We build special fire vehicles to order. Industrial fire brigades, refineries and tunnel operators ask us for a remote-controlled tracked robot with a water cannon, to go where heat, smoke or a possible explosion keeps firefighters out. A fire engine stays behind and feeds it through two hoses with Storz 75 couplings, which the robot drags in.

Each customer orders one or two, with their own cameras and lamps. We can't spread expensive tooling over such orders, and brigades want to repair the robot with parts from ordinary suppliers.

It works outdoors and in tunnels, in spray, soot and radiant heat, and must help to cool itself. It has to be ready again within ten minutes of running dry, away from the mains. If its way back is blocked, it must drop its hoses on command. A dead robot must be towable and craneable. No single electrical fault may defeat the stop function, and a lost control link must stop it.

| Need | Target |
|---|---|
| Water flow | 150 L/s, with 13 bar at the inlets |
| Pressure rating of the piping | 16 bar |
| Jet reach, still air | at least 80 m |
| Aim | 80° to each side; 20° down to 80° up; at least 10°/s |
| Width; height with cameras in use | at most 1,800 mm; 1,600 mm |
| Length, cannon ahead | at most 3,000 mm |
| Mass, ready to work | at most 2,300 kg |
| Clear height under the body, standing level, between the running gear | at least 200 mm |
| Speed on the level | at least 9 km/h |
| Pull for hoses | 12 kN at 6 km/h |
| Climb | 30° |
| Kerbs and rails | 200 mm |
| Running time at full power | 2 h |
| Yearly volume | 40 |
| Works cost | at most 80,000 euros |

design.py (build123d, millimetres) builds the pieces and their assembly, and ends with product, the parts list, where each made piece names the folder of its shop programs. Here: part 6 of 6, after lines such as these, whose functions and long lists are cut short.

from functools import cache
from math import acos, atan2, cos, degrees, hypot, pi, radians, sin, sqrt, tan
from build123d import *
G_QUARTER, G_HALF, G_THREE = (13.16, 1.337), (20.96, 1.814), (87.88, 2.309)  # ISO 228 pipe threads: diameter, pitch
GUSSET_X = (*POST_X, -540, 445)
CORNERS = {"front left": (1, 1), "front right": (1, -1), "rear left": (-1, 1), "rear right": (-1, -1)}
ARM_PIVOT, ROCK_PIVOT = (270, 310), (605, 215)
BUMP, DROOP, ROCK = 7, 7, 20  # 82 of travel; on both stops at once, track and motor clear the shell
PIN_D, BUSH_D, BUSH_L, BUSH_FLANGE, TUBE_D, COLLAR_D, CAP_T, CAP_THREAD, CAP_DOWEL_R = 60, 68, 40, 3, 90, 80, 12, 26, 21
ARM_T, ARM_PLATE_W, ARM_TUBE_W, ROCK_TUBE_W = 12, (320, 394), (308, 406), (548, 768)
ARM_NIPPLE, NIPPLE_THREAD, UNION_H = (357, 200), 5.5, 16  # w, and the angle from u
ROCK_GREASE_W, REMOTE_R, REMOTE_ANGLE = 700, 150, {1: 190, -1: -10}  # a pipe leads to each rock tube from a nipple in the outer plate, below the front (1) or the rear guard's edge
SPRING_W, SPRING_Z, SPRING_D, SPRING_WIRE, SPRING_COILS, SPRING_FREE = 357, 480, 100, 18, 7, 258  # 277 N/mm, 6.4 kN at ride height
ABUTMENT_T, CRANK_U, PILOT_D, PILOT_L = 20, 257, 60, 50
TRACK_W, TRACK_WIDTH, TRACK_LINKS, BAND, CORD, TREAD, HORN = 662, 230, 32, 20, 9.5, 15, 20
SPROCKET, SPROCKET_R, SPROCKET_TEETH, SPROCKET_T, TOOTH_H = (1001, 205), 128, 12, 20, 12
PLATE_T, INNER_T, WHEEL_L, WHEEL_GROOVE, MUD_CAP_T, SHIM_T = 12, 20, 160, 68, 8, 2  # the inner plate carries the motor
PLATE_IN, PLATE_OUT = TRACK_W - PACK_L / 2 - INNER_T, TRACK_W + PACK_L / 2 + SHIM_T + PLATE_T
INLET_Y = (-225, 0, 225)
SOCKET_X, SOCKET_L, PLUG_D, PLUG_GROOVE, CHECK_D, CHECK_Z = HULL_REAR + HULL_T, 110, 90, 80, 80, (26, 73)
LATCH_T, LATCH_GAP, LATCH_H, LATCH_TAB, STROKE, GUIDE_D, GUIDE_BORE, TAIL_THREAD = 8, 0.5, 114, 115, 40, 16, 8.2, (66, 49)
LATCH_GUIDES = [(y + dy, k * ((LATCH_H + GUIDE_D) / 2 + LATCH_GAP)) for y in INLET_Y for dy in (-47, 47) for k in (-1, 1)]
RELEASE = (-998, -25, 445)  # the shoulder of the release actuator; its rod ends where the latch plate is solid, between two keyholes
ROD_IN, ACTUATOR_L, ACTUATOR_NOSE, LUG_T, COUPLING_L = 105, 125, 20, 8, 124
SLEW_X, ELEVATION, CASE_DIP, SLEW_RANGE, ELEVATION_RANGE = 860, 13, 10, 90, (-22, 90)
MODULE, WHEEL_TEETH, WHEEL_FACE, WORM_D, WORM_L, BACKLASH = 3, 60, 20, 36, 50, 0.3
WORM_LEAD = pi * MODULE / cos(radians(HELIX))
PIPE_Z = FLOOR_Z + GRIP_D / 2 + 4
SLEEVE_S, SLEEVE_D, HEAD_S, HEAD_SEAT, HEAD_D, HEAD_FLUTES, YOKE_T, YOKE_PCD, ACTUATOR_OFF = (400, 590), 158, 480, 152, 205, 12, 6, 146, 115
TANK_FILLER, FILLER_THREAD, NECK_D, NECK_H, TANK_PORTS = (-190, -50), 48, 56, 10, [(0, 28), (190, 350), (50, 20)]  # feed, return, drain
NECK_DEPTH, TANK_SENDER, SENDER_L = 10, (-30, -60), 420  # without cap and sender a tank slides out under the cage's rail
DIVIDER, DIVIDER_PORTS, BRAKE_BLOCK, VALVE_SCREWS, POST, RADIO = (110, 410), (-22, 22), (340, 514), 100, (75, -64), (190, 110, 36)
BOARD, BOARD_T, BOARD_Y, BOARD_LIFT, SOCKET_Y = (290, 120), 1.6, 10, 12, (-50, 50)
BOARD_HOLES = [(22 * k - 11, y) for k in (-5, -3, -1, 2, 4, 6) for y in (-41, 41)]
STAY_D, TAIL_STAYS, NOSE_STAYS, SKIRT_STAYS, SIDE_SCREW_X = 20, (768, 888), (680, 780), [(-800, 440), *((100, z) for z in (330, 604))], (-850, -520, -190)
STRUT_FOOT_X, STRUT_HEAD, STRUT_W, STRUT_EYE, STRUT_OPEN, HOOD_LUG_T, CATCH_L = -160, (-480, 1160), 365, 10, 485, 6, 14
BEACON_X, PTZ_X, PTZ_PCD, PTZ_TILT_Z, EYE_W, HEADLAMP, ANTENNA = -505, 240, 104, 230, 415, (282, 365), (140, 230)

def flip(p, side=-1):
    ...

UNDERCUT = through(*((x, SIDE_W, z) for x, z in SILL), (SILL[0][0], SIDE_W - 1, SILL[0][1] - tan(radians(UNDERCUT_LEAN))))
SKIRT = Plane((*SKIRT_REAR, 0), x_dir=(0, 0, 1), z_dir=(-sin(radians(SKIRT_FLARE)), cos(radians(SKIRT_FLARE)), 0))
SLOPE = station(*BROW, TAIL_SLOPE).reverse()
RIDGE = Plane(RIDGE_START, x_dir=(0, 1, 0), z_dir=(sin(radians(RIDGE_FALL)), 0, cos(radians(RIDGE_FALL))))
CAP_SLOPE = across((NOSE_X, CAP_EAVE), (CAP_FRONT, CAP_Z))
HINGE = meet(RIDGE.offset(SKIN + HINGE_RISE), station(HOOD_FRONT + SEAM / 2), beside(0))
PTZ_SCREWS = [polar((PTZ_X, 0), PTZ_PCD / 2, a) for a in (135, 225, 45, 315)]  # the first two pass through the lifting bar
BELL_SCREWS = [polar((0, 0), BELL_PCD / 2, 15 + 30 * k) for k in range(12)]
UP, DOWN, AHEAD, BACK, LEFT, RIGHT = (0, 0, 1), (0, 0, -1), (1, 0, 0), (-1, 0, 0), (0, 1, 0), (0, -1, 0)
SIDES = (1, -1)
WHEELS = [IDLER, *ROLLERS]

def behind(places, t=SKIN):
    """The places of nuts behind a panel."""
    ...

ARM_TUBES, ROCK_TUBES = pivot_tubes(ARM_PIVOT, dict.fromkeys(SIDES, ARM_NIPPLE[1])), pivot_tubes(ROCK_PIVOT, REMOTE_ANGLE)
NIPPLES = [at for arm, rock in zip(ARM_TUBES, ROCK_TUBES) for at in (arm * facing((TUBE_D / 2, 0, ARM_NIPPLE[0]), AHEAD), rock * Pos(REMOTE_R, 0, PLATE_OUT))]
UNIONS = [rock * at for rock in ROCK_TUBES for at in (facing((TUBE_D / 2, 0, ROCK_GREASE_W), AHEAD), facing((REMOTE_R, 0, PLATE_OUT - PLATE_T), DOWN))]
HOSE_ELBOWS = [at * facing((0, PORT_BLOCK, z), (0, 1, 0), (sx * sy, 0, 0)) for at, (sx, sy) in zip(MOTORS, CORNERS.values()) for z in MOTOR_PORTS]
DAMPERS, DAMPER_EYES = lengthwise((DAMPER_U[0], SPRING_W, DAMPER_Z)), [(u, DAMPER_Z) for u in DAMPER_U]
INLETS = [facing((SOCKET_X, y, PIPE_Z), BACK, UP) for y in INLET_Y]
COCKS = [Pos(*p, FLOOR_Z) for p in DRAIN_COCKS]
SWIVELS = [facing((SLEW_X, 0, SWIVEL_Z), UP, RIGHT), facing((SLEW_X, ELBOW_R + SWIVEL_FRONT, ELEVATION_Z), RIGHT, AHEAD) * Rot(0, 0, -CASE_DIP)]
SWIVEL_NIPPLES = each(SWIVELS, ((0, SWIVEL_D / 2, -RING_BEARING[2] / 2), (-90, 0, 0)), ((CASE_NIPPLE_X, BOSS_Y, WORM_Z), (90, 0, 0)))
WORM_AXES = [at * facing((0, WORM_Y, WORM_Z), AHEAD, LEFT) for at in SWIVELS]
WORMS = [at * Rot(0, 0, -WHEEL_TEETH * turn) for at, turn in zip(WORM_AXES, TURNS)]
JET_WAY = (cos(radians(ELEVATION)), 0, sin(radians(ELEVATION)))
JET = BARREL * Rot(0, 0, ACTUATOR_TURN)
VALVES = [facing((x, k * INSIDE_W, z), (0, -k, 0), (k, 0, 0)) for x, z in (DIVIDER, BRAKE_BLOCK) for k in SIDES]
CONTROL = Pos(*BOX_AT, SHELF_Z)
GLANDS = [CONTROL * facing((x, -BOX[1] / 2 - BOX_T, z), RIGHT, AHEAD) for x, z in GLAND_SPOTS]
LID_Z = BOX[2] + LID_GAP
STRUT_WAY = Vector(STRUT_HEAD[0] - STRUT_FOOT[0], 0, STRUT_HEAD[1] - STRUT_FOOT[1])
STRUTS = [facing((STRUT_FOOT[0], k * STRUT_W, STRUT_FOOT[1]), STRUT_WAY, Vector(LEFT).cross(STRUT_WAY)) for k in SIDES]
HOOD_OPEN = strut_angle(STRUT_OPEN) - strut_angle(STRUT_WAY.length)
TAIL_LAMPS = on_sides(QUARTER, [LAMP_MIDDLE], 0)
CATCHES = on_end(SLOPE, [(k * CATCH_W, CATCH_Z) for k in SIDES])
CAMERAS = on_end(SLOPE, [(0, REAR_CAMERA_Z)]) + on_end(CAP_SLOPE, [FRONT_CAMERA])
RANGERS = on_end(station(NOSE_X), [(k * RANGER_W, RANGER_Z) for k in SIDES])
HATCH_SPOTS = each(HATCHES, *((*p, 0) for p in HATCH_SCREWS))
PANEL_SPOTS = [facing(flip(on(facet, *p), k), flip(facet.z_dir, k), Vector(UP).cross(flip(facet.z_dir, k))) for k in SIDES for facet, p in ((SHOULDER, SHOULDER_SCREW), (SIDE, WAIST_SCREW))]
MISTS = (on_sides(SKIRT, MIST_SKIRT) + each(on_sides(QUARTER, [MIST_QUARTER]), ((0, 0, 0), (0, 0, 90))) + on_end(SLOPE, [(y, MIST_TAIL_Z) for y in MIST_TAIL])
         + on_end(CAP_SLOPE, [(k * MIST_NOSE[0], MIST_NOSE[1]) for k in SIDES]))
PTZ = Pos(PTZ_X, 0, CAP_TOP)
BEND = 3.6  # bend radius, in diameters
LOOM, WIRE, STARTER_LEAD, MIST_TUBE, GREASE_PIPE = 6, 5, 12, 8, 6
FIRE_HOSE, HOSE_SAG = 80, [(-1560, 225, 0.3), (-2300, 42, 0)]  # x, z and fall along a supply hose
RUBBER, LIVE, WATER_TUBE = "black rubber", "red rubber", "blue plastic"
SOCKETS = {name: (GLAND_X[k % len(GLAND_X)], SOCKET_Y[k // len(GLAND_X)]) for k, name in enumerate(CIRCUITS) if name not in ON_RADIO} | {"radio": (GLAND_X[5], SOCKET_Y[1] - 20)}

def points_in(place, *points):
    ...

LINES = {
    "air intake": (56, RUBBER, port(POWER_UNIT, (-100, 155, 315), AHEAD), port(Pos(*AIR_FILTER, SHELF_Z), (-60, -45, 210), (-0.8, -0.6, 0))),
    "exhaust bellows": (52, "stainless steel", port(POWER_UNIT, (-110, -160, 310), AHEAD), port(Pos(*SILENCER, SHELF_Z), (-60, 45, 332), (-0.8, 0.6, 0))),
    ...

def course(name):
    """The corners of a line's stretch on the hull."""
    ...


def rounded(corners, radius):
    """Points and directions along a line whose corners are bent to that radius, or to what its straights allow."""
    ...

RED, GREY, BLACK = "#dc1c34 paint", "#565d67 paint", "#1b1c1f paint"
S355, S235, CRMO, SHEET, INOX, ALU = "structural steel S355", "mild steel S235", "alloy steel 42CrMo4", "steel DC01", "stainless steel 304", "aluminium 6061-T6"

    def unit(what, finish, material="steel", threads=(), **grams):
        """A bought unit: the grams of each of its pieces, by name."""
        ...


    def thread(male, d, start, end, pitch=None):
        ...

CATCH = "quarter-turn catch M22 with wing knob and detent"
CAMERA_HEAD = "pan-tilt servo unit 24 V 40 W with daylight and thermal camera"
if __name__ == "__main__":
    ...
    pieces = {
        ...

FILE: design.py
        **unit(CATCH, "stainless steel", INOX, [thread(False, 6, -CATCH_L - 4, 8 - CATCH_L)], Catch_wing=60),
        **unit("cam 46 for a quarter-turn catch", "stainless steel", INOX, Catch_cam=45),
        **unit("gas strut 8/19, 200 stroke, 485 long, 250 N, with a friction brake", BLACK, Strut_tube=220, Strut_rod=100),
        **unit("LED beacon 24 V 6 W", "#b81c30 plastic", "aluminium", [thread(True, 16, 0, -16, 1.5)], Beacon=450),
        **unit("sealed camera 24 V 3 W", "black plastic", "aluminium", [thread(True, 16, 0, -16, 1.5)], Camera=150),
        **unit("infrared range sensor 24 V 1 W", "black plastic", "aluminium", [thread(True, 16, 0, -16, 1.5)], Range_sensor=50),
        **unit("thin nut M16 x 1.5", "zinc steel", threads=[thread(False, 16, 0, 5, 1.5)], Stem_nut=9),
        **unit("round LED work lamp 24 V 27 W", BLACK, "aluminium", [thread(True, 12, 0, -16)], Headlamp=900),
        **unit("square LED work lamp 24 V 18 W", "#3a3438 paint", "aluminium", [thread(True, 12, 0, -18)], Deck_lamp=450),
        **unit("low-profile antenna", GREY, "ASA", [thread(True, 12, 0, -16)], Antenna=160),
        **unit("mist nozzle G1/4", "stainless steel", INOX, [thread(True, G_QUARTER[0], 0, -14, G_QUARTER[1])], Mist_nozzle=35),
        **unit("push-in tee 8, G1/4 female", "brass", "brass", [thread(False, G_QUARTER[0], 0, 13, G_QUARTER[1])], Mist_tee=45),
        **unit("eye bolt DIN 580 M20", "blackened steel", threads=[thread(True, 20, 0, -30)], Eye_bolt=450),
        **unit(CAMERA_HEAD, "#ece6e6 paint", "aluminium", [thread(False, 6, (x - PTZ_X, y, 0), (x - PTZ_X, y, 12)) for x, y in PTZ_SCREWS], Camera_head_base=1500),
        **unit(CAMERA_HEAD, "#ece6e6 paint", "aluminium", Camera_head_pan=3500, Camera_head_tilt=4000),
    }

    def of(name, k=0, each=1):
        """The k-th set of that many copies."""
        return [f"{name}-{k * each + n + 1}" for n in range(each)]

    def one(name, k=0):
        return f"{name}-{k + 1}"

    def join(how, piece, *others):
        return [[piece, other, how] for other in others]

    def put(copies, way=None, travel=300, **more):
        step = {"put": [copies] if isinstance(copies, str) else copies, **more}
        return {**step, "from": tuple(way), "travel": travel} if way is not None else step

    def axis_of(place, way=UP):
        return Plane(place).from_local_coords(way) - place.position

    def fit(copies, places, travel=60):
        """Screws, nuts and fittings, each down its own axis."""
        return [put(copy, axis_of(at), travel) for copy, at in zip(copies, places)]

    def hinge(name, on_body, at, axis, span=None, moves=None, **more):
        return {"name": name, "type": "hinge", "on": on_body, "moves": moves or name, "at": tuple(at), "axis": tuple(axis), **({"range": span} if span else {}), **more}

    bodies, joins, joints, stops, loops, bends, couples, springs, drives = {"hull": ["Belly-1"]}, [], [], [], [], [], [], [], []
    hull_steps, lug_steps, arm_order, module_order = [], [], [], []

    # Suspension and track modules
    for k, (corner, (sx, sy)) in enumerate(CORNERS.items()):
        out, inward, end = (0, sy, 0), (0, -sy, 0), (sx, 0, 0)
        spot = lambda p, w: (sx * p[0], sy * w, p[1])
        arm, module, drive = (f"{corner} {what}" for what in ("arm", "module", "sprocket"))
        side, plates, (inner, outer) = one("Hull side", k % 2), of("Arm plate", k, 2), (one("Inner plate", k), one("Outer plate", k))
        arm_bushes, rock_bushes, caps, cap_screws = of("Bush", k, 2), of("Bush", k + 4, 2), of("End cap", k, 2), of("End cap screw", k, 2)
        wheels, axles = [one("Idler", k), *of("Road wheel", k, 3)], [one("Idler axle", k), *of("Wheel axle", k, 3)]
        guard, lugs, ties = one("Left guard" if sy > 0 else "Right guard", k // 2), of("Jack lug", k, 2), of("Tie", k, 2)
        arm_parts = [one(name, k) for name in ("Arm tube", "Stub axle", "Spring seat")]
        webs, lever, rock_stop, nipples, dowels, shims = of("Arm web", k, 2), one("Stop lever", k), one("Rock stop", k), of("Grease nipple", k, 2), of("Cap dowel", k, 2), of("Wheel shim", k, 4)
        damper, (tube, ram, bumper) = f"{corner} damper", (one(name, k) for name in ("Damper tube", "Damper rod", "Bump rubber"))
        damper_lugs, weld_nuts, damper_washers, damper_screws = (of(name, k, 2) for name in ("Damper lug", "Weld nut", "Damper washer", "Damper screw"))
        bodies[arm] = [*plates, *webs, *arm_parts, lever, rock_stop, one("Spring pilot", k), *arm_bushes, nipples[0], dowels[1], caps[1], cap_screws[1], weld_nuts[1], damper_washers[1], damper_screws[1]]
        bodies.update({damper: [tube], f"{damper} rod": [ram, bumper]})
        bodies[module] = [inner, outer, guard, *rock_bushes, nipples[1], *axles] + [copy for name, n in (
            ("Rock tube", 1), ("Tie", 2), ("Jack lug", 2), ("Jack screw", 2), ("Jack nut", 2), ("Tension block", 2), ("Idler bolt", 2), ("Axle bolt", 6), ("Wheel bearing inner", 8), ("Mud cap", 8),
            ("Wheel shim", 4), ("Grease union", 2), ("Track motor case", 1), ("Motor screw", 6), ("Port adapter", 2), ("Hose elbow", 2), ("Track", 1), ("Guard spacer", 3), ("Guard screw", 3)) for copy in of(name, k, n)]
        bodies[drive] = [one("Track motor hub", k), one("Sprocket", k), *of("Sprocket screw", k, 5)]
        joins += join("weld", one("Arm pin", k), side, one("Rail", k % 2)) + join("weld", one("Arm stop", k), side, one("Rail", k % 2)) + join("weld", one("Spring pilot", k), arm_parts[2])
        joins += join("weld", lever, arm_parts[1], rock_stop) + join("press", one("Arm pin", k), dowels[0]) + join("press", arm_parts[1], dowels[1]) + join("snap", side, one("Port grommet", k))
        joins += join("weld", plates[0], *arm_parts, *webs) + join("weld", plates[1], *arm_parts, *webs) + join("press", arm_parts[0], *arm_bushes) + join("press", one("Rock tube", k), *rock_bushes)
        joins += join("weld", inner, one("Rock tube", k), *ties, lugs[0]) + join("weld", outer, one("Rock tube", k), *ties, lugs[1])
        joints += [hinge(arm, "hull", spot(ARM_PIVOT, SPRING_W), (0, -sx, 0), [-DROOP, BUMP]), hinge(module, arm, spot(ROCK_PIVOT, TRACK_W), (0, -sx, 0), [-ROCK, ROCK], holds_by="load"),
                   hinge(drive, module, spot(SPROCKET, TRACK_W), LEFT)]
        joins += join("weld", one("Abutment", k % 2), *damper_lugs) + join("weld", damper_lugs[0], weld_nuts[0]) + join("weld", plates[0], weld_nuts[1])
        joints += [hinge(damper, "hull", DAMPERS[k].position, LEFT),
                   {"name": f"{damper} stroke", "type": "slide", "on": damper, "moves": f"{damper} rod", "at": tuple(DAMPERS[k].position), "axis": end, "range": [-38, 37]}]
        loops.append({"between": [f"{damper} rod", arm], "at": spot(DAMPER_EYES[1], SPRING_W), "axis": LEFT})
        bends.append([bumper, tube])
        stops += [{"joint": arm, "at": a, "between": [plates[0], one("Arm stop", k)]} for a in (-DROOP, BUMP)] + [{"joint": module, "at": a, "between": [inner, rock_stop]} for a in (-ROCK, ROCK)]
        springs.append({"copy": one("Spring", k), "from": ["hull", spot((ABUTMENT_T / 2, SPRING_Z), SPRING_W)], "to": [arm, spot((CRANK_U - ARM_T, SPRING_Z), SPRING_W)]})
        drives.append({"joint": drive, "by": [one("Track motor case", k), one("Track motor hub", k)], "rated": 660, "peak": 800, "speed": 1250, "brake": True})
        wheel_steps = []
        for n, (centre, tyre, shaft) in enumerate(zip(WHEELS, wheels, axles)):
            name = f"{corner} road wheel {n}" if n else f"{corner} idler"
            inners, outers, shields = (of(what, 4 * k + n, 2) for what in ("Wheel bearing inner", "Wheel bearing outer", "Mud cap"))
            bodies[name] = [tyre, *outers]
            joins += join("press", tyre, *outers) + join("press", shaft, *inners)
            joints.append(hinge(name, module, spot(centre, TRACK_W), LEFT))
            couples.append({"follows": name, "drive": drive, "between": [tyre, one("Sprocket", k)], "belt": one("Track", k)})
            wheel_steps += [{"group": name, "steps": [put(tyre), put([inners[0], outers[0]], inward, 50), put(shaft, out, 220), put([inners[1], outers[1]], out, 50), put(shields[0], inward, 40), put(shields[1], out, 40)]},
                            put("@" + name, DOWN if n else (-sx, 0, 0), 260)]
        hull_steps += [put([one("Arm pin", k), one("Arm stop", k)], out, 300)]
        lug_steps += [put(damper_lugs, end, 40), put(weld_nuts[0], DOWN, 40)]
        arm_order += [
            {"group": arm, "steps": [put(arm_parts[1]), put(lever, out, 260), put(rock_stop, out, 80), put(plates[1], inward, 120), put(webs, inward, 80), put(plates[0], inward, 60), put(arm_parts[0], out, 120),
                                     put(arm_parts[2], (-sx, 0, 0), 100), put(one("Spring pilot", k), (-sx, 0, 0), 100), put(weld_nuts[1], inward, 30), put(arm_bushes[0], inward, 60), put(arm_bushes[1], out, 60),
                                     *fit(nipples[:1], NIPPLES[2 * k:], 40), put(dowels[1], out, 30)]},
            put(one("Port grommet", k), out, 30), put(dowels[0], out, 30), put("@" + arm, out, 200),
            put(one("Spring", k), out, 200),  # in a spring compressor, with the arm hanging on its stop
            put(caps[0], out, 40), put(cap_screws[0], out, 50), put([tube, ram, bumper], path=[(sx * 320, 0, 0), (0, sy * 200, 0)]), put(damper_washers, out, 30), put(damper_screws, out, 120)]
        module_order += [
            {"group": module, "steps": [
                put(inner), put([one("Rock tube", k), *ties], out, 230), put(outer, out, 60), put(lugs[0], inward, 40), put(lugs[1], out, 40), put(rock_bushes[0], inward, 60), put(rock_bushes[1], out, 60),
                put([one("Track motor case", k), one("Track motor hub", k)], inward, 160), put(of("Motor screw", k, 6), inward, 40), *(put(of(name, k, 2), axis_of(HOSE_ELBOWS[2 * k]), 30) for name in ("Port adapter", "Hose elbow")),
                put(one("Sprocket", k), path=[(0, sy * 45, 0), (sx * 300, 0, 0)]), put(of("Sprocket screw", k, 5), out, 50),
                *wheel_steps, put(shims[:2], UP, 220), put(shims[2:], path=[(0, 0, 62), (sx * 170, 0, 0), (0, 0, 200)]), put(of("Axle bolt", k, 6)[::2], inward, 50), put(of("Axle bolt", k, 6)[1::2], out, 50),
                put(nipples[1], out, 20), put(one("Grease union", 2 * k), path=[tuple(axis_of(UNIONS[2 * k]) * 10), (0, 0, 200)]), put(one("Grease union", 2 * k + 1), path=[(0, -sy * 10, 0), (80, 0, 10), (0, 0, 200)]),
                *(put(of(name, k, 2)[n], way, 60) for name in ("Tension block", "Idler bolt") for n, way in enumerate((inward, out))),
                put(of("Jack nut", k, 2), end, 30), *(put(one("Jack screw", 2 * k + n), path=[(sx * 120, 0, 0), tuple(Vector(way) * 80)]) for n, way in enumerate((inward, out))),
                put(one("Track", k), in_place="wound")]},  # the endless track is levered over the slackened idler
            put("@" + module, out, 300), put(caps[1], out, 40), put(cap_screws[1], out, 50), put(of("Guard spacer", k, 3), out, 40), put(guard, out, 280), put(of("Guard screw", k, 3), out, 50)]

    # Hull
    joins += join("weld", "Belly-1", *of("Hull side", 0, 2), *of("Rail", 0, 2), "Rear plate-1", "Deck-1", *of("Tow eye", 0, 2)) + join("weld", "Rear plate-1", "Actuator lug-1")
    joins += join("snap", "Cross member-1", *of("Port grommet", 2, 2))
    hull_order = [put("Belly-1"), put(of("Rail", 0, 2), UP, 200), put("Hull side-1", LEFT, 100), put("Hull side-2", RIGHT, 100), put("Rear plate-1", BACK, 100), put(["Deck-1", "Cross member-1"], UP, 200),
                  put(of("Tow eye", 0, 2), AHEAD, 50), put("Actuator lug-1", BACK, 50), *hull_steps]
    for k, (sy, plate) in enumerate(zip(SIDES, ("Left shelf-1", "Right shelf-1"))):
        outside = [one("Abutment", k), one("Tow eye", k + 2), one("Short skirt stay", k), *of("Long skirt stay", k, 2), *of("Gusset", k, len(GUSSET_X))]
        joins += join("weld", one("Hull side", k), "Rear plate-1", "Deck-1", "Cross member-1", plate, one("Lamp shelf", k), *outside) + join("weld", plate, "Cross member-1", *of("Gusset", k, len(GUSSET_X))) + join("weld", one("Abutment", k), one("Spring pilot", 4 + k))
        hull_order += [put(outside, (0, sy, 0), 100), put(one("Spring pilot", 4 + k), AHEAD, 80), put([plate, one("Lamp shelf", k)], UP, 100)]

    # Water main and hose release
    sockets, inlet_pipes, branches = of("Inlet socket", 0, 3), of("Inlet pipe", 0, 2), of("Branch elbow", 0, 2)
    joins += join("weld", "Main pipe-1", *of("Pipe boss", 0, 2)) + join("weld", "Pipe cross-1", "Inlet cone-1", *branches)
    for k, (stub, fitting) in enumerate((("Rear stub-1", "Pipe cross-1"), ("Front stub-1", "Riser cone-1"))):
        joins += join("weld", stub, fitting, one("Drain boss", k)) + join("clamp", one("Pipe coupling", k), stub, "Main pipe-1")
    joins += join("weld", "Elbow-1", "Riser cone-1", "Swivel housing-1") + join("weld", "Inlet cone-1", sockets[1]) + join("weld", "Socket plate-1", *sockets) + join("weld", "Latch plate-1", "Latch ear-1")
    for k in range(2):
        joins += join("weld", inlet_pipes[k], branches[k], sockets[2 * k])
    closers = ("Hose coupling-1", "Blank cap-1", "Hose coupling-2")
    for k, closer in enumerate(closers):  # each hose tail swivels in its socket, so that the hose can untwist
        bodies[f"inlet {k + 1}"] = [one("Hose tail", k), closer]
        joints.append(hinge(f"inlet {k + 1}", "hull", INLETS[k].position, BACK))
    bodies["hose latch"] = ["Latch plate-1", "Latch ear-1", "Actuator rod-1", "Rod screw-1"]
    joints.append({"name": "hose release", "type": "slide", "on": "hull", "moves": "hose latch", "at": RELEASE, "axis": LEFT, "range": [0, STROKE]})
    drives.append({"joint": "hose release", "by": ["Actuator case-1", "Actuator rod-1"], "rated": 1200, "peak": 1500, "speed": 6, "brake": True})
    water_order = [
        {"group": "inlet manifold", "steps": [
            put("Rear stub-1"), put("Drain boss-1", DOWN, 30), put("Pipe cross-1", BACK, 50), put("Inlet cone-1", BACK, 50), put(branches[0], RIGHT, 50), put(branches[1], LEFT, 50), put(inlet_pipes, BACK, 50),
            put(sockets, BACK, 50), put("Socket plate-1", BACK, 30), put(of("Check valve", 0, 3), BACK, 120), put(of("Hose tail seal", 0, 3), BACK, 30)]},
        {"group": "riser", "steps": [put("Front stub-1"), put("Drain boss-2", DOWN, 30), put("Riser cone-1", AHEAD, 50), put("Elbow-1", AHEAD, 50), put("Swivel housing-1", UP, 50), put("Swivel seal-1", UP, 70)]},
        {"group": "water main", "steps": [put("Main pipe-1"), put(of("Pipe boss", 0, 2), UP, 50)]},
        put("@water main", path=[(-250, 0, 0), (0, 0, 400)]),  # under the cross member
        put("@inlet manifold", path=[(20, 0, 0), (0, 0, 207), (-950, 0, 0)], aside={copy: (20, 0, 0) for copy in ("Main pipe-1", *of("Pipe boss", 0, 2))}),
        put("@riser", UP, 400), put(of("Pipe coupling", 0, 2), along="Main pipe-1"),  # they come in on the main pipe, slide over the gaps, and are tightened once keeper and slew screws are home
        put(["Mist valve-1", "Pressure sensor-1"], UP, 40), put(of("Drain valve", 0, 2), DOWN, 30), put(of("Drain cock", 0, len(COCKS)), UP, 40),
        {"group": "latch", "steps": [put("Latch plate-1"), put("Latch ear-1", BACK, 40)]}, put("@latch", BACK, 100), put(of("Latch guide", 0, len(LATCH_GUIDES)), BACK, 30), put("Keeper-1", BACK, 60), put(of("Keeper screw", 0, len(LATCH_GUIDES)), BACK, 50),
        *(step for k in range(3) for step in (
            {"group": f"hose tail {k + 1}", "steps": [put(one("Hose tail", k)), put(closers[k], BACK, 40)]},
            put(f"@hose tail {k + 1}", BACK, 120, aside={"Latch plate-1": (0, STROKE, 0), "Latch ear-1": (0, STROKE, 0)}))),
        put("Actuator nut-1", BACK, 50), put(["Actuator case-1", "Actuator rod-1"], RIGHT, 200), put("Rod screw-1", LEFT, 40)]

    # Cannon
    fixed = lambda k: [one("Swivel seal", k), one("Swivel bearing outer", k), one("Gear case", k), one("Case gasket", k), *of("Case cover", k, 2), *of("Cover screw", k, 4), *of("Worm bearing outer", k, 2),
                       one("Gearmotor case", k), one("Worm cap", k), *of("Flange screw", k, 8), one("Swivel housing", k), one("Worm seal", k), one("Stop pin", k), *of("Grease nipple", k + 4, 2)]
    end_stops = ("Slew stop-1", "Elevation stop-1")
    turning = lambda k: [one("Spigot", k), one("Seal land", k), end_stops[k], one("Swivel bearing inner", k), one("Ring nut", k), *of("Ring nut screw", k, 2), one("Worm wheel", k), *of("Dowel", k, 2)]
    bodies["turret"] = [*turning(0), "Elbow-2", "Loop pipe-1", "Return bend-1", *fixed(1), *of("Elevation screw", 0, 4)]
    bodies["barrel"] = [*turning(1), "Elbow-3", "Barrel-1", "Barrel lug-1", "Barrel seal-1", "Nozzle body-1", "Nozzle seal-1", "Spider-1", "Baffle stem-1", "Baffle-1", "Baffle nut-1", "Actuator case-2", "Actuator nut-2"]
    bodies["sleeve"] = ["Sleeve-1", "Nozzle head-1", "Yoke-1", *of("Yoke screw", 0, 4), "Actuator rod-2", "Rod screw-2"]
    joins += join("weld", "Elbow-2", "Spigot-1", "Loop pipe-1") + join("weld", "Return bend-1", "Loop pipe-1", "Swivel housing-2") + join("weld", "Elbow-3", "Spigot-2", "Barrel-1")
    joins += join("weld", "Barrel-1", "Barrel lug-1") + join("press", "Sleeve-1", "Nozzle head-1")
    aims = [-SLEW_RANGE, SLEW_RANGE], [a - ELEVATION for a in ELEVATION_RANGE]
    joints += [hinge("slew", "hull", SWIVELS[0].position, UP, aims[0], "turret"), hinge("elevation", "turret", SWIVELS[1].position, RIGHT, aims[1], "barrel"),
               {"name": "spray pattern", "type": "slide", "on": "barrel", "moves": "sleeve", "at": tuple((JET * Pos(0, 0, HEAD_S)).position), "axis": JET_WAY, "range": [-STROKE, 0]}]
    drives.append({"joint": "spray pattern", "by": ["Actuator case-2", "Actuator rod-2"], "rated": 1200, "peak": 1500, "speed": 6, "brake": True})
    stops += [{"joint": joint, "at": at, "between": [one("Actuator rod", k), one("Actuator case", k)]} for k, (joint, ends) in enumerate((("hose release", (0, STROKE)), ("spray pattern", (-STROKE, 0)))) for at in ends]
    weldments = [[put("Spigot-1"), put("Seal land-1", UP, 30), put(end_stops[0], UP, 30), put("Elbow-2", UP, 50), put("Loop pipe-1", LEFT, 50), put("Return bend-1", LEFT, 50), put("Swivel housing-2", RIGHT, 50), put("Swivel seal-2", RIGHT, 70)],
                 [put("Spigot-2"), put("Seal land-2", RIGHT, 30), put(end_stops[1], RIGHT, 30), put("Elbow-3", RIGHT, 50), put("Barrel-1", JET_WAY, 50), put("Barrel lug-1", axis_of(JET, (0, -1, 0)), 80)]]
    cannon_order = []

    for k, (joint, carrier, screws) in enumerate((("slew", "hull", "Slew screw"), ("elevation", "turret", "Elevation screw"))):
        flow, along = axis_of(SWIVELS[k]), axis_of(WORM_AXES[k])
        inners, outers = of("Worm bearing inner", k, 2), of("Worm bearing outer", k, 2)
        bodies[f"{joint} worm"] = [one("Worm", k), *inners, one("Gearmotor shaft", k), one("Handwheel", k), one("Cross pin", k)]
        joins += join("press", one("Spigot", k), *of("Dowel", k, 2), one("Swivel bearing inner", k)) + join("press", one("Worm", k), *inners, one("Cross pin", k))
        joins += join("weld", one("Seal land", k), one("Spigot", k), end_stops[k]) + join("press", one("Gear case", k), one("Stop pin", k)) + join("press", one("Worm cap", k), one("Worm seal", k))
        stops += [{"joint": joint, "at": at, "between": [end_stops[k], one("Stop pin", k)]} for at in aims[k]]
        joints.append(hinge(f"{joint} worm", carrier, WORM_AXES[k].position, along))
        couples.append({"follows": f"{joint} worm", "drive": joint, "ratio": -WHEEL_TEETH, "between": [one("Worm", k), one("Worm wheel", k)]})
        drives.append({"joint": joint, "by": [one("Gearmotor case", k), one("Gearmotor shaft", k)], "rated": 180, "peak": 290, "speed": 12, "brake": True})
        cannon_order += [
            {"group": f"{joint} drive", "steps": [
                *weldments[k], put(one("Case gasket", k), -flow, 130),  # stretched over the spigot's flange
                put(of("Dowel", k, 2), -flow, 110), put(one("Worm wheel", k), -flow, 110), put(one("Gear case", k), -flow, 130), put(one("Stop pin", k), flow, 40),
                put([one("Swivel bearing inner", k), one("Swivel bearing outer", k)], -flow, 70), put(one("Ring nut", k), -flow, 40), put(of("Ring nut screw", k, 2), -flow, 40),
                put(one("Worm", k), along, 215, lead=WORM_LEAD, at=tuple(WORM_AXES[k].position)), put([inners[0], outers[0]], along, 30), put([inners[1], outers[1]], -along, 50),
                put(one("Worm cap", k), -along, 40), put(of("Flange screw", k, 8)[4:], -along, 40), put(one("Worm seal", k), -along, 40),
                put([one("Gearmotor case", k), one("Gearmotor shaft", k)], along, 40), put(of("Flange screw", k, 8)[:4], along, 220),
                *(put(one("Case cover", 2 * k + n), along * side, 130) for n, side in enumerate(SIDES)), put(of("Cover screw", k, 4), flow, 15),
                put(one("Handwheel", k), -along, 30), put(one("Cross pin", k), axis_of(WORMS[k], LEFT), 60)]},
            put(f"@{joint} drive", flow, 90), put(of(screws, 0, 4), -flow, 80), *fit(of("Grease nipple", k + 4, 2), SWIVEL_NIPPLES[2 * k:], 12)]
    jet = Vector(JET_WAY)
    cannon_order += [{"group": "sleeve actuator", "steps": [put(["Actuator case-2", "Actuator rod-2"]), put("Actuator nut-2", jet, 160)]}, put("@sleeve actuator", axis_of(JET, (0, -1, 0)), 120),
                     {"group": "nozzle", "steps": [put("Nozzle body-1"), put("Nozzle seal-1", jet, 100), put("Spider-1", -jet, 80), put("Baffle stem-1", jet, 300), put("Baffle-1", jet, 60), put("Baffle nut-1", -jet, 60)]},
                     put("Barrel seal-1", jet, 60), put("@nozzle", jet, 80),
                     {"group": "spray sleeve", "steps": [put("Sleeve-1"), put("Nozzle head-1", jet, 130), put("Yoke-1", -jet, 20), put(of("Yoke screw", 0, 4), -jet, 25)]}, put("@spray sleeve", jet, 210), put("Rod screw-2", jet, 30)]

    # Machinery
    joins += join("press", "Control box-1", *of("Standoff", 0, len(BOARD_HOLES)), *of("Clinch nut", 0, 4)) + join("clamp", "Exhaust clamp-1", "Silencer-1", "Exhaust stack-1") + join("weld", "Right shelf-1", "Battery tray-1", "Heat shield-1")
    joins += join("weld", "Control box-1", *of("Box end", 0, 2))
    hull_order += [*lug_steps, put(["Battery tray-1", "Heat shield-1"], UP, 50)]
    machinery_order = [
        put(of("Port grommet", 2, 2), BACK, 30), {"group": "brake release", "steps": [put("Brake block-1"), put("Brake valve-1", UP, 60), put("Gallery plug-1", BACK, 20)]},
        *(put(part, path=[(0, -k * 5, 0), (0, 0, lift), (0, -k * 75, 0), (0, 0, 300)]) for part, k, lift in zip(("Flow divider-1", "Flow divider-2", "@brake release", "Oil filter-1"), SIDES * 2, (60, 60, 5, 5))),
        *fit(of("Valve screw", 0, 8), [at for at in VALVES for _ in SIDES], 70),
        put(of("Engine mount", 0, 4), UP, 40), *(put(one("Mount nut", n), path=[(0, 0, -25), (0, -k * 100, 0), (0, 0, 100)]) for n, k in enumerate(SIDES * 2)),
        {"group": "power unit", "steps": [put("Engine-1"), put("Coupling-1", AHEAD, 60), put(of("Coupling screw", 0, 4), AHEAD, 60), put("Pump plate-1", AHEAD, 30), put(of("Bell screw", 0, len(BELL_SCREWS)), AHEAD, 40),
                                          put("Pump-1", AHEAD, 80), put(of("Pump screw", 0, 2), AHEAD, 40), put("Fuel filter-1", LEFT, 60), put(of("Filter screw", 0, 2), LEFT, 100)]},
        put("@power unit", UP, 400), put(of("Engine screw", 0, 4), UP, 40), put("Radiator-1", BACK, 200), put(["Silencer-1", "Air filter-1"], UP, 100), put(of("Foot screw", 0, 8), UP, 30)]
    for k in range(2):
        shell, front, neck = (one(name, k) for name in ("Tank shell", "Tank front", "Filler neck"))
        joins += join("weld", shell, front, neck, one("Sender boss", k), *of("Tank baffle", k, 2), *of("Tank pad", k, 2)) + join("weld", front, *of("Tank boss", k, len(TANK_PORTS)))
        fittings = [put("Tank plug-1", UP, 20)] if k else [put("Level sender-1", UP, SENDER_L + 10), put("Fuel valve-1", RIGHT, 150)]
        machinery_order += [{"group": ("fuel tank", "oil tank")[k], "steps": [put(shell), put(of("Tank baffle", k, 2), RIGHT, 220), put(front, RIGHT, 220), put(of("Tank pad", k, 2), DOWN, 30), put([neck, one("Sender boss", k)], UP, 30),
                                                                              put(of("Tank boss", k, len(TANK_PORTS)), RIGHT, 30), put(one("Filler cap", k), UP, 30), *fittings]},
                            put("@" + ("fuel tank", "oil tank")[k], LEFT, 300), put(of("Tank screw", k, 4), DOWN, 25)]
    machinery_order += [
        put("Battery-1", UP, 100), put("Battery-2", UP, 220), put(of("Battery rod", 0, 2), UP, 220), put("Battery clamp-1", UP, 50), put(of("Battery nut", 0, 2), UP, 30),
        {"group": "control box", "steps": [put("Control box-1"), put("Box end-1", AHEAD, 30), put("Box end-2", BACK, 30), put(of("Standoff", 0, len(BOARD_HOLES)) + of("Clinch nut", 0, 4), DOWN, 20), put(of("Gland", 0, len(GLANDS)), RIGHT, 20), put(of("Gland nut", 0, len(GLANDS)), LEFT, 12)]},
        put("@control box", RIGHT, 250), put(of("Sealing washer", 0, 4), UP, 130), put(of("Box screw", 0, 4), UP, 130),
        put("Controller board-1", UP, 120), put(of("Board screw", 0, len(BOARD_HOLES)), UP, 120), put("Box gasket-1", UP, 20), put(of("Lid spacer", 0, 4), UP, 20),
        {"group": "box lid", "steps": [put("Box lid-1"), put("Radio-1", DOWN, 20), put(of("Sealing washer", 2, 2), UP, 20), put(of("Box screw", 2, 2), UP, 20)]},
        put("@box lid", UP, 60), put(of("Lid screw", 0, 4), UP, 20)]

    # Cage and shell
    posts, rails, ribs, clinches = of("Cage post", 0, 4), of("Cage rail", 0, 2), of("Roof rib", 0, 2), of("Clinch nut", 0, 12)
    hatch_nuts, spouts = of("Clinch nut", 0, 20)[12:], of("Gutter spout", 0, 2)
    mists, mist_tees, stem_nuts, lamp_nuts = of("Mist nozzle", 0, len(MISTS)), of("Mist tee", 0, len(MISTS)), of("Stem nut", 0, 5), of("Lamp nut", 0, 7)
    misting = lambda a, b: fit(mists[a:b], MISTS[a:b], 30) + fit(mist_tees[a:b], behind(MISTS[a:b]), 16)
    joins += join("weld", "Roof-1", *ribs) + join("weld", "Brow-1", *of("Catch tab", 0, 2)) + join("weld", "Nose-1", "Nose cap-1", "Left cheek-1", "Right cheek-1")
    joins += join("weld", "Hood-1", "Left hood wing-1", "Right hood wing-1") + join("weld", "Hood end-1", "Hood-1", "Left hood wing-1", "Right hood wing-1")
    joins += join("press", "Roof-1", *clinches[4:8]) + join("press", "Left hood wing-1", *clinches[8:10]) + join("press", "Right hood wing-1", *clinches[10:])
    joins += join("weld", "Tail-1", "Badge recess-1", *of("Tail quarter", 0, 2), *of("Tail pocket", 0, 2))
    joins += join("weld", "Bulkhead-1", *rails, *of("Tail stay", 0, 4)) + join("snap", "Bulkhead-1", *of("Cable grommet", 0, 2)) + join("weld", "Gutter-1", *rails, *spouts) + join("press", "Nose-1", *hatch_nuts)
    hood_shell = ["Hood-1", "Left hood wing-1", "Right hood wing-1", "Hood end-1"]
    bodies["hood"] = [*hood_shell, *clinches[8:], "Handle-1", "Beacon-1", stem_nuts[0], *of("Hinge screw", 1, 4), *of("Panel nut", 2, 2), *of("Strut screw", 1, 2),
                      *(copy for name in ("Hinge eye leaf", "Handle screw", "Catch housing", "Hood lug", "Strut nut") for copy in of(name, 0, 2))]
    joints.append(hinge("hood", "hull", HINGE, LEFT, [0, HOOD_OPEN], after={"left catch": 90, "right catch": 90}, holds_by=["Strut tube-1", "Strut rod-1"]))
    stops.append({"joint": "hood", "at": 0, "between": ["Hood end-1", "Catch tab-1"]})
    side_order, hood_steps = [], []
    for k, (side, wing) in enumerate(zip(("left", "right"), hood_shell[1:])):
        catch, strut, ram, tube = f"{side} catch", f"{side} strut", one("Strut rod", k), one("Strut tube", k)
        bodies.update({catch: [one(name, k) for name in ("Catch wing", "Catch cam", "Catch screw")], strut: [ram], f"{strut} tube": [tube]})
        joins += join("weld", wing, one("Hood lug", k))
        joints += [hinge(catch, "hood", CATCHES[k].position, SLOPE.z_dir, [0, 90], holds_by=[one("Catch housing", k), one("Catch wing", k)]), hinge(strut, "hull", STRUTS[k].position, LEFT),
                   {"name": f"{strut} stroke", "type": "slide", "on": strut, "moves": f"{strut} tube", "at": tuple(STRUTS[k].position), "axis": tuple(STRUT_WAY.normalized()), "range": [0, STRUT_OPEN - STRUT_WAY.length]}]
        loops.append({"between": [f"{strut} tube", "hood"], "at": tuple(STRUTS[k].position + STRUT_WAY), "axis": LEFT})
        hood_steps += [put([one("Catch housing", k), one("Catch wing", k)], SLOPE.z_dir, 30), *(put(one(name, n), -SLOPE.z_dir, 30) for name, n in (("Panel nut", 4 + k), ("Catch cam", k), ("Catch screw", k))),
                       put([tube, ram], DOWN, 100), put(one("Strut screw", 2 + k), path=[(0, SIDES[k] * 25, 0), (0, 0, -80)]), put(one("Strut nut", k), path=[(0, -SIDES[k] * 12, 0), (0, 0, -80)])]
    for k, (sy, panel) in enumerate(zip(SIDES, ("Left side panel-1", "Right side panel-1"))):
        side, skirt, out, inward = ("left", "right")[k], one("Skirt", k), (0, sy, 0), (0, -sy, 0)
        joins += join("weld", rails[k], posts[k], posts[k + 2], "Cross tube-1", "Lifting bar-1", "Brow-1", one("Strut boss", k), *ribs) + join("crimp", rails[k], *of("Rivet nut", k, 3))
        joins += join("weld", posts[k], one("Cage foot", k), *of("Tail stay", k, 2)) + join("weld", posts[k + 2], one("Cage foot", k + 2), *of("Nose stay", k, 2)) + join("weld", one("Lifting lug", k), posts[k], rails[k])
        joins += join("weld", panel, one("Side end", k), one("Recess", k)) + join("weld", one("Haunch", k), skirt, one("Haunch end", k)) + join("weld", skirt, one("Skirt ledge", k))
        joins += join("weld", one("Tail quarter", k), one("Lamp recess", k)) + join("weld", rails[k], one("Shoulder bracket", k)) + join("weld", posts[k + 2], one("Side stay", k)) + join("glue", skirt, one("Edge trim", k))
        side_order += [
            {"group": f"{side} skirt", "steps": [put(skirt), put([one("Skirt ledge", k), one("Haunch", k)], out, 50), put(one("Haunch end", k), BACK, 50), *misting(2 * k, 2 * k + 2), put(one("Edge trim", k), DOWN, 30)]},
            put(f"@{side} skirt", out, 300), put(of("Skirt screw", k, len(SKIRT_STAYS)), flip(SKIRT.z_dir, sy), 25),
            {"group": f"{side} side", "steps": [put(panel), put(one("Recess", k), inward, 60), put(one("Side end", k), AHEAD, 50),
                                                put([("Service socket-1", "Isolator-1")[k], one("Stop button", k)], out, 80), put([one("Panel nut", k), one("Panel nut", k + 2)], inward, 40)]},
            put(f"@{side} side", out, 300), put(of("Side screw", k, 3), UP, 30), *fit(of("Panel screw", k, 2), PANEL_SPOTS[2 * k:], 25), put(of("Ledge screw", k, 3), flip(UNDERCUT.z_dir, sy), 25)]
    shell_order = [
        {"group": "cage", "steps": [put(of("Cage foot", 0, 4)), put(posts, UP, 50), put(rails, UP, 50), put(["Cross tube-1", "Lifting bar-1", *ribs], UP, 80), put(of("Tail stay", 0, 4), BACK, 30), put(of("Nose stay", 0, 4), AHEAD, 30),
                                    *(put([one("Shoulder bracket", k), one("Side stay", k)], (0, sy, 0), 30) for k, sy in enumerate(SIDES)), put("Bulkhead-1", BACK, 120), put("Gutter-1", DOWN, 60), put(spouts, DOWN, 30),
                                    put(of("Strut boss", 0, 2), DOWN, 40), put(of("Lifting lug", 0, 2), UP, 120), {"group": "roof", "steps": [put("Roof-1"), put(clinches[4:8], DOWN, 15)]}, put("@roof", UP, 100),
                                    put("Brow-1", SLOPE.z_dir, 80), put(of("Rivet nut", 0, 6), UP, 30),
                                    put(of("Cable grommet", 0, 2), AHEAD, 10), *fit(["Camera-1"], CAMERAS, 30), put(stem_nuts[1], path=[tuple(SLOPE.z_dir * -16), (0, 0, -100), (-150, 0, 0)])]},
        put("@cage", UP, 520), *(put(of("Cage screw", k, 4), path=[(0, 0, 20), (0, sy * 300, 0)]) for k, sy in enumerate(SIDES)), put(of("Cage screw", 1, 8), UP, 600),
        put("Exhaust clamp-1", path=[(0, 0, 20), (150, 0, 0)]), put("Exhaust stack-1", UP, 220),
        {"group": "nose", "steps": [put("Nose-1"), put("Nose cap-1", BACK, 200), put("Left cheek-1", LEFT, 50), put("Right cheek-1", RIGHT, 50), put(hatch_nuts, -CAP_SLOPE.z_dir, 15),
                                    put(of("Headlamp", 0, 2), UP, 30), put(lamp_nuts[2:4], DOWN, 20),
                                    *fit(["Camera-2", *of("Range sensor", 0, 2)], CAMERAS[1:] + RANGERS, 30), *fit(stem_nuts[2:], behind(CAMERAS[1:] + RANGERS), 20), *misting(9, 11)]},
        put("@nose", AHEAD, 1100), put(of("Nose screw", 0, 4), AHEAD, 25), put(of("Eye bolt", 0, 2), UP, 50), put("Antenna-1", UP, 30), put(lamp_nuts[4], DOWN, 20),
        put(["Camera head base-1", "Camera head pan-1", "Camera head tilt-1"], UP, 60), put(of("Camera head bolt", 0, 2) + of("Camera head screw", 0, 2), path=[(0, 0, -80), (-400, 0, 0), (0, 0, 400)]),
        *side_order,
        {"group": "tail", "steps": [put("Tail-1"), put(["Badge recess-1", *of("Tail pocket", 0, 2)], AHEAD, 60), put("Tail quarter-1", LEFT, 50), put("Tail quarter-2", RIGHT, 50),
                                    *fit(of("Lamp recess", 0, 2), behind(TAIL_LAMPS), 40), *fit(of("Tail lamp", 0, 2), TAIL_LAMPS, 50), *fit(lamp_nuts[:2], behind(TAIL_LAMPS), 20), *misting(4, 9)]},
        {"group": "hood", "steps": [put("Hood-1"), put("Left hood wing-1", LEFT, 50), put("Right hood wing-1", RIGHT, 50), put("Hood end-1", SLOPE.z_dir, 50), put(of("Hood lug", 0, 2), DOWN, 100),
                                    put(clinches[8:], -RIDGE.z_dir, 15), put("Handle-1", SLOPE.z_dir, 30), put(of("Handle screw", 0, 2), -SLOPE.z_dir, 15),
                                    put("Beacon-1", RIDGE.z_dir, 30), put(stem_nuts[0], -RIDGE.z_dir, 20), *hood_steps]},
        put("@hood", UP, 200), put(of("Catch tab", 0, 2), axis_of(CATCHES[0], RIGHT), 180),
        *(put([one("Hinge pin leaf", k), one("Hinge eye leaf", k)], UP, 30) for k in range(2)),
        put(of("Hinge screw", 0, 4), UP, 250), put(of("Hinge screw", 1, 4), RIDGE.z_dir, 250),
        *(put(one("Strut screw", k), path=[(0, -sy * 235, 0), (0, 0, -45), (400, 0, 0), (0, 0, -70), (400, 0, 0)]) for k, sy in enumerate(SIDES)),
        put(of("Nose hatch", 0, 2), CAP_SLOPE.z_dir, 30), put(of("Hatch screw", 0, len(HATCH_SPOTS)), CAP_SLOPE.z_dir, 25), put("@tail", BACK, 400), put(of("Tail screw", 0, 4), BACK, 40)]
    bodies.update({"camera pan": ["Camera head pan-1"], "camera tilt": ["Camera head tilt-1"]})
    joints += [hinge("camera pan", "hull", (PTZ * Pos(0, 0, 110)).position, UP, [-170, 170]), hinge("camera tilt", "camera pan", (PTZ * Pos(0, 0, PTZ_TILT_Z)).position, RIGHT, [-45, 45])]
    drives += [{"joint": "camera pan", "by": ["Camera head base-1", "Camera head pan-1"], "rated": 8, "peak": 12, "speed": 40, "brake": True},
               {"joint": "camera tilt", "by": ["Camera head pan-1", "Camera head tilt-1"], "rated": 8, "peak": 12, "speed": 20, "brake": True}]  # the head's worms lock themselves
    order = [*hull_order, *water_order, *machinery_order, *arm_order, *shell_order, put(of("Deck lamp", 0, 2), UP, 30), put(lamp_nuts[5:], DOWN, 20), *cannon_order, *module_order]

    # Rails
    #   24 V battery: two 12 V 50 Ah batteries; the isolator feeds the starter (300 A, 35 mm2) and, by its 40 A fuse, "supply plus" (6 mm2). The 60 A alternator goes by an 80 A
    #     fuse link straight to the battery, so that opening the isolator stops the engine and dumps no load on the board.
    #   24 V standing, 8 A, fuse F1 on the board: 5 V converter, and by a fuse each the radio, front lamps, rear lamps, mist valve, pickups, range sensors, pressure sensor, level sender,
    #     service socket and both stop channels. Each potentiometer is fed from it through 47k.
    #   24 V drives, 18 A, fuse F2, and behind it 7.5 A each for slew and elevation, 3 A for the camera head, 2 A for each pump half and for the engine, and 1.5 A for the brake valve.
    #     The rail is closed by relays K1 and K2 in series, each on a stop channel of its own. A channel runs in series through one contact of the wired control's stop (or the cap
    #     of its socket), of both stop buttons ("stop loop", "left stop button") and of the receiver, which opens on the remote's stop or when the link in use, radio or cable, is lost.
    #     The processor breaks each channel's feed in turn for half a millisecond and reads both ends, so it finds a short to 24 V or between them, and then drops both relays by their
    #     low sides. After a stop it waits for a reset, proves each contact open and precharges the rail. With either relay open, the pumps centre, the brakes close, engine and fuel
    #     are shut off, and cannon, actuators and camera head stand still.
    #   5 V, 0.6 A: processor and CAN transceiver. It doesn't leave the box.
    # Drivers and inputs
    #   Track motors: two coils of 0.8 A on each pump half, low-side switches ("left pump", "right pump"); the oil goes by the pump lines, dividers and pressure hoses.
    #   Track brakes: released by the brake valve, 0.75 A, low-side switch ("brake valve"), through the brake lines. Speed pickups: timer inputs ("... pickup").
    #   Slew and elevation motors with their encoders: built-in drives on CAN, 5 A rated and 8 A peak each ("slew", "elevation", 1.5 mm2). Their worms need no brake.
    #   Sleeve and hose release actuators: one bridge each, limited to 2.7 A, and a clamped analogue input for the potentiometer ("spray pattern", "hose release").
    #   Camera head: 1.7 A and CAN ("camera head"), its images go by "head video". Range sensors and wired control: CAN ("range sensors", "service socket").
    #   Engine: its control unit sets the speed, glows and cranks, and reports speed, load, coolant temperature and oil pressure on CAN; low-side switches for start and run ("engine").
    #     The run switch also opens the shut-off valve on the tank ("fuel valve").
    #     The processor takes back the pumps' stroke when the speed droops, so they never ask more than its 201 Nm: full pull up to 7 km/h. Its fan is driven from the crank.
    #   Mist valve, front lamps, tail lamps with beacon: low-side switches. Water pressure and fuel level: clamped analogue inputs ("water pressure", "fuel level"); the remote warns at 10 L.
    def line(name):
        d, finish, _, _, *beyond = LINES[name]
        return {"d": d, "finish": finish, "through": [[body, tuple(at), tuple(way)] for body, corners in (("hull", course(name)), *beyond) for at, way in rounded(corners, BEND * d)]}

    radio_socket = (SOCKETS["radio"][0], BOARD_Y + SOCKETS["radio"][1])
    cables = [line(name) for name in LINES]
    cables.append({"d": LOOM, "finish": RUBBER, "through": [["hull", tuple(at), UP] for at in points_in(CONTROL, (*radio_socket, BOARD_LIFT + BOARD_T), (*radio_socket, LID_Z - RADIO[2]))]})
    for corner, tube in zip(CORNERS, ROCK_TUBES):  # the pivots' grease pipes
        corners = points_in(tube, (TUBE_D / 2 + UNION_H, 0, ROCK_GREASE_W), (REMOTE_R, 0, ROCK_GREASE_W), (REMOTE_R, 0, PLATE_OUT - PLATE_T - UNION_H))
        cables.append({"d": GREASE_PIPE, "finish": "zinc steel", "through": [[f"{corner} module", tuple(at), tuple(way)] for at, way in rounded(corners, BEND * GREASE_PIPE)]})
    cables += [{"d": FIRE_HOSE, "finish": "#eadfc8 rubber", "through": [["hull", (SOCKET_X - 44 - COUPLING_L, y, PIPE_Z), BACK], *(["hull", (x, y, z), (-1, 0, -fall)] for x, z, fall in HOSE_SAG)]} for y in INLET_Y[::2]]
    product = {
        "name": "Four-track firefighting robot with water cannon",
        "yearly": 40,
        "pieces": pieces, "bodies": bodies, "joins": joins, "joints": joints, "stops": stops, "loops": loops, "bends": bends, "couples": couples, "springs": springs, "drives": drives, "cables": cables, "order": order,
        "tools": [{"on": "Nozzle head-1", "at": tuple((JET * Pos(0, 0, SLEEVE_S[1])).position), "payload_kg": 5}],  # the water in barrel and nozzle
        "show": [{"move": {f"{corner} sprocket": 360 for corner in CORNERS}, "seconds": 1.5, "steady": True},
                 {"move": {"slew": -60, "elevation": 35, "camera pan": -60, "camera tilt": 20}, "seconds": 1.5},
                 {"move": {"slew": 60, "elevation": -20, "spray pattern": -STROKE, "camera pan": 60, "camera tilt": -10}, "seconds": 2},
                 {"move": {"slew": 0, "elevation": 0, "spray pattern": 0, "camera pan": 0, "camera tilt": 0}, "seconds": 1}],
        "spec": {
            "grams": 2000000, "size": [None, 1600, 1440], "volts": 24,
            "mates": [["Hose tail-1", "G3"]],
            "flows": [{"of": "water", "bar": 13, "in": (SOCKET_X - 150, y, PIPE_Z), "out": tuple(points_in(JET, (0, 0, SLEEVE_S[1] - 6))[0])} for y in INLET_Y[::2]],
            "loads": [{"in": "Main pipe-1", "bar": 16}, {"on": "Nozzle body-1", "newtons": 6700, "way": tuple(-jet)},  # recoil at 150 L/s
                      *({"on": eye, "newtons": 10000, "way": way} for k, way in enumerate((AHEAD, BACK)) for eye in of("Tow eye", k, 2)),  # a pair drags it on locked tracks
                      *({"on": eye, "newtons": 10000, "way": UP} for eye in of("Eye bolt", 0, 2)),  # four slings under a spreader: at rest 7.1 kN on each in front
                      *({"on": eye, "newtons": 5000, "way": UP} for eye in of("Lifting lug", 0, 2))]},  # and 2.7 kN on each at the rear
    }
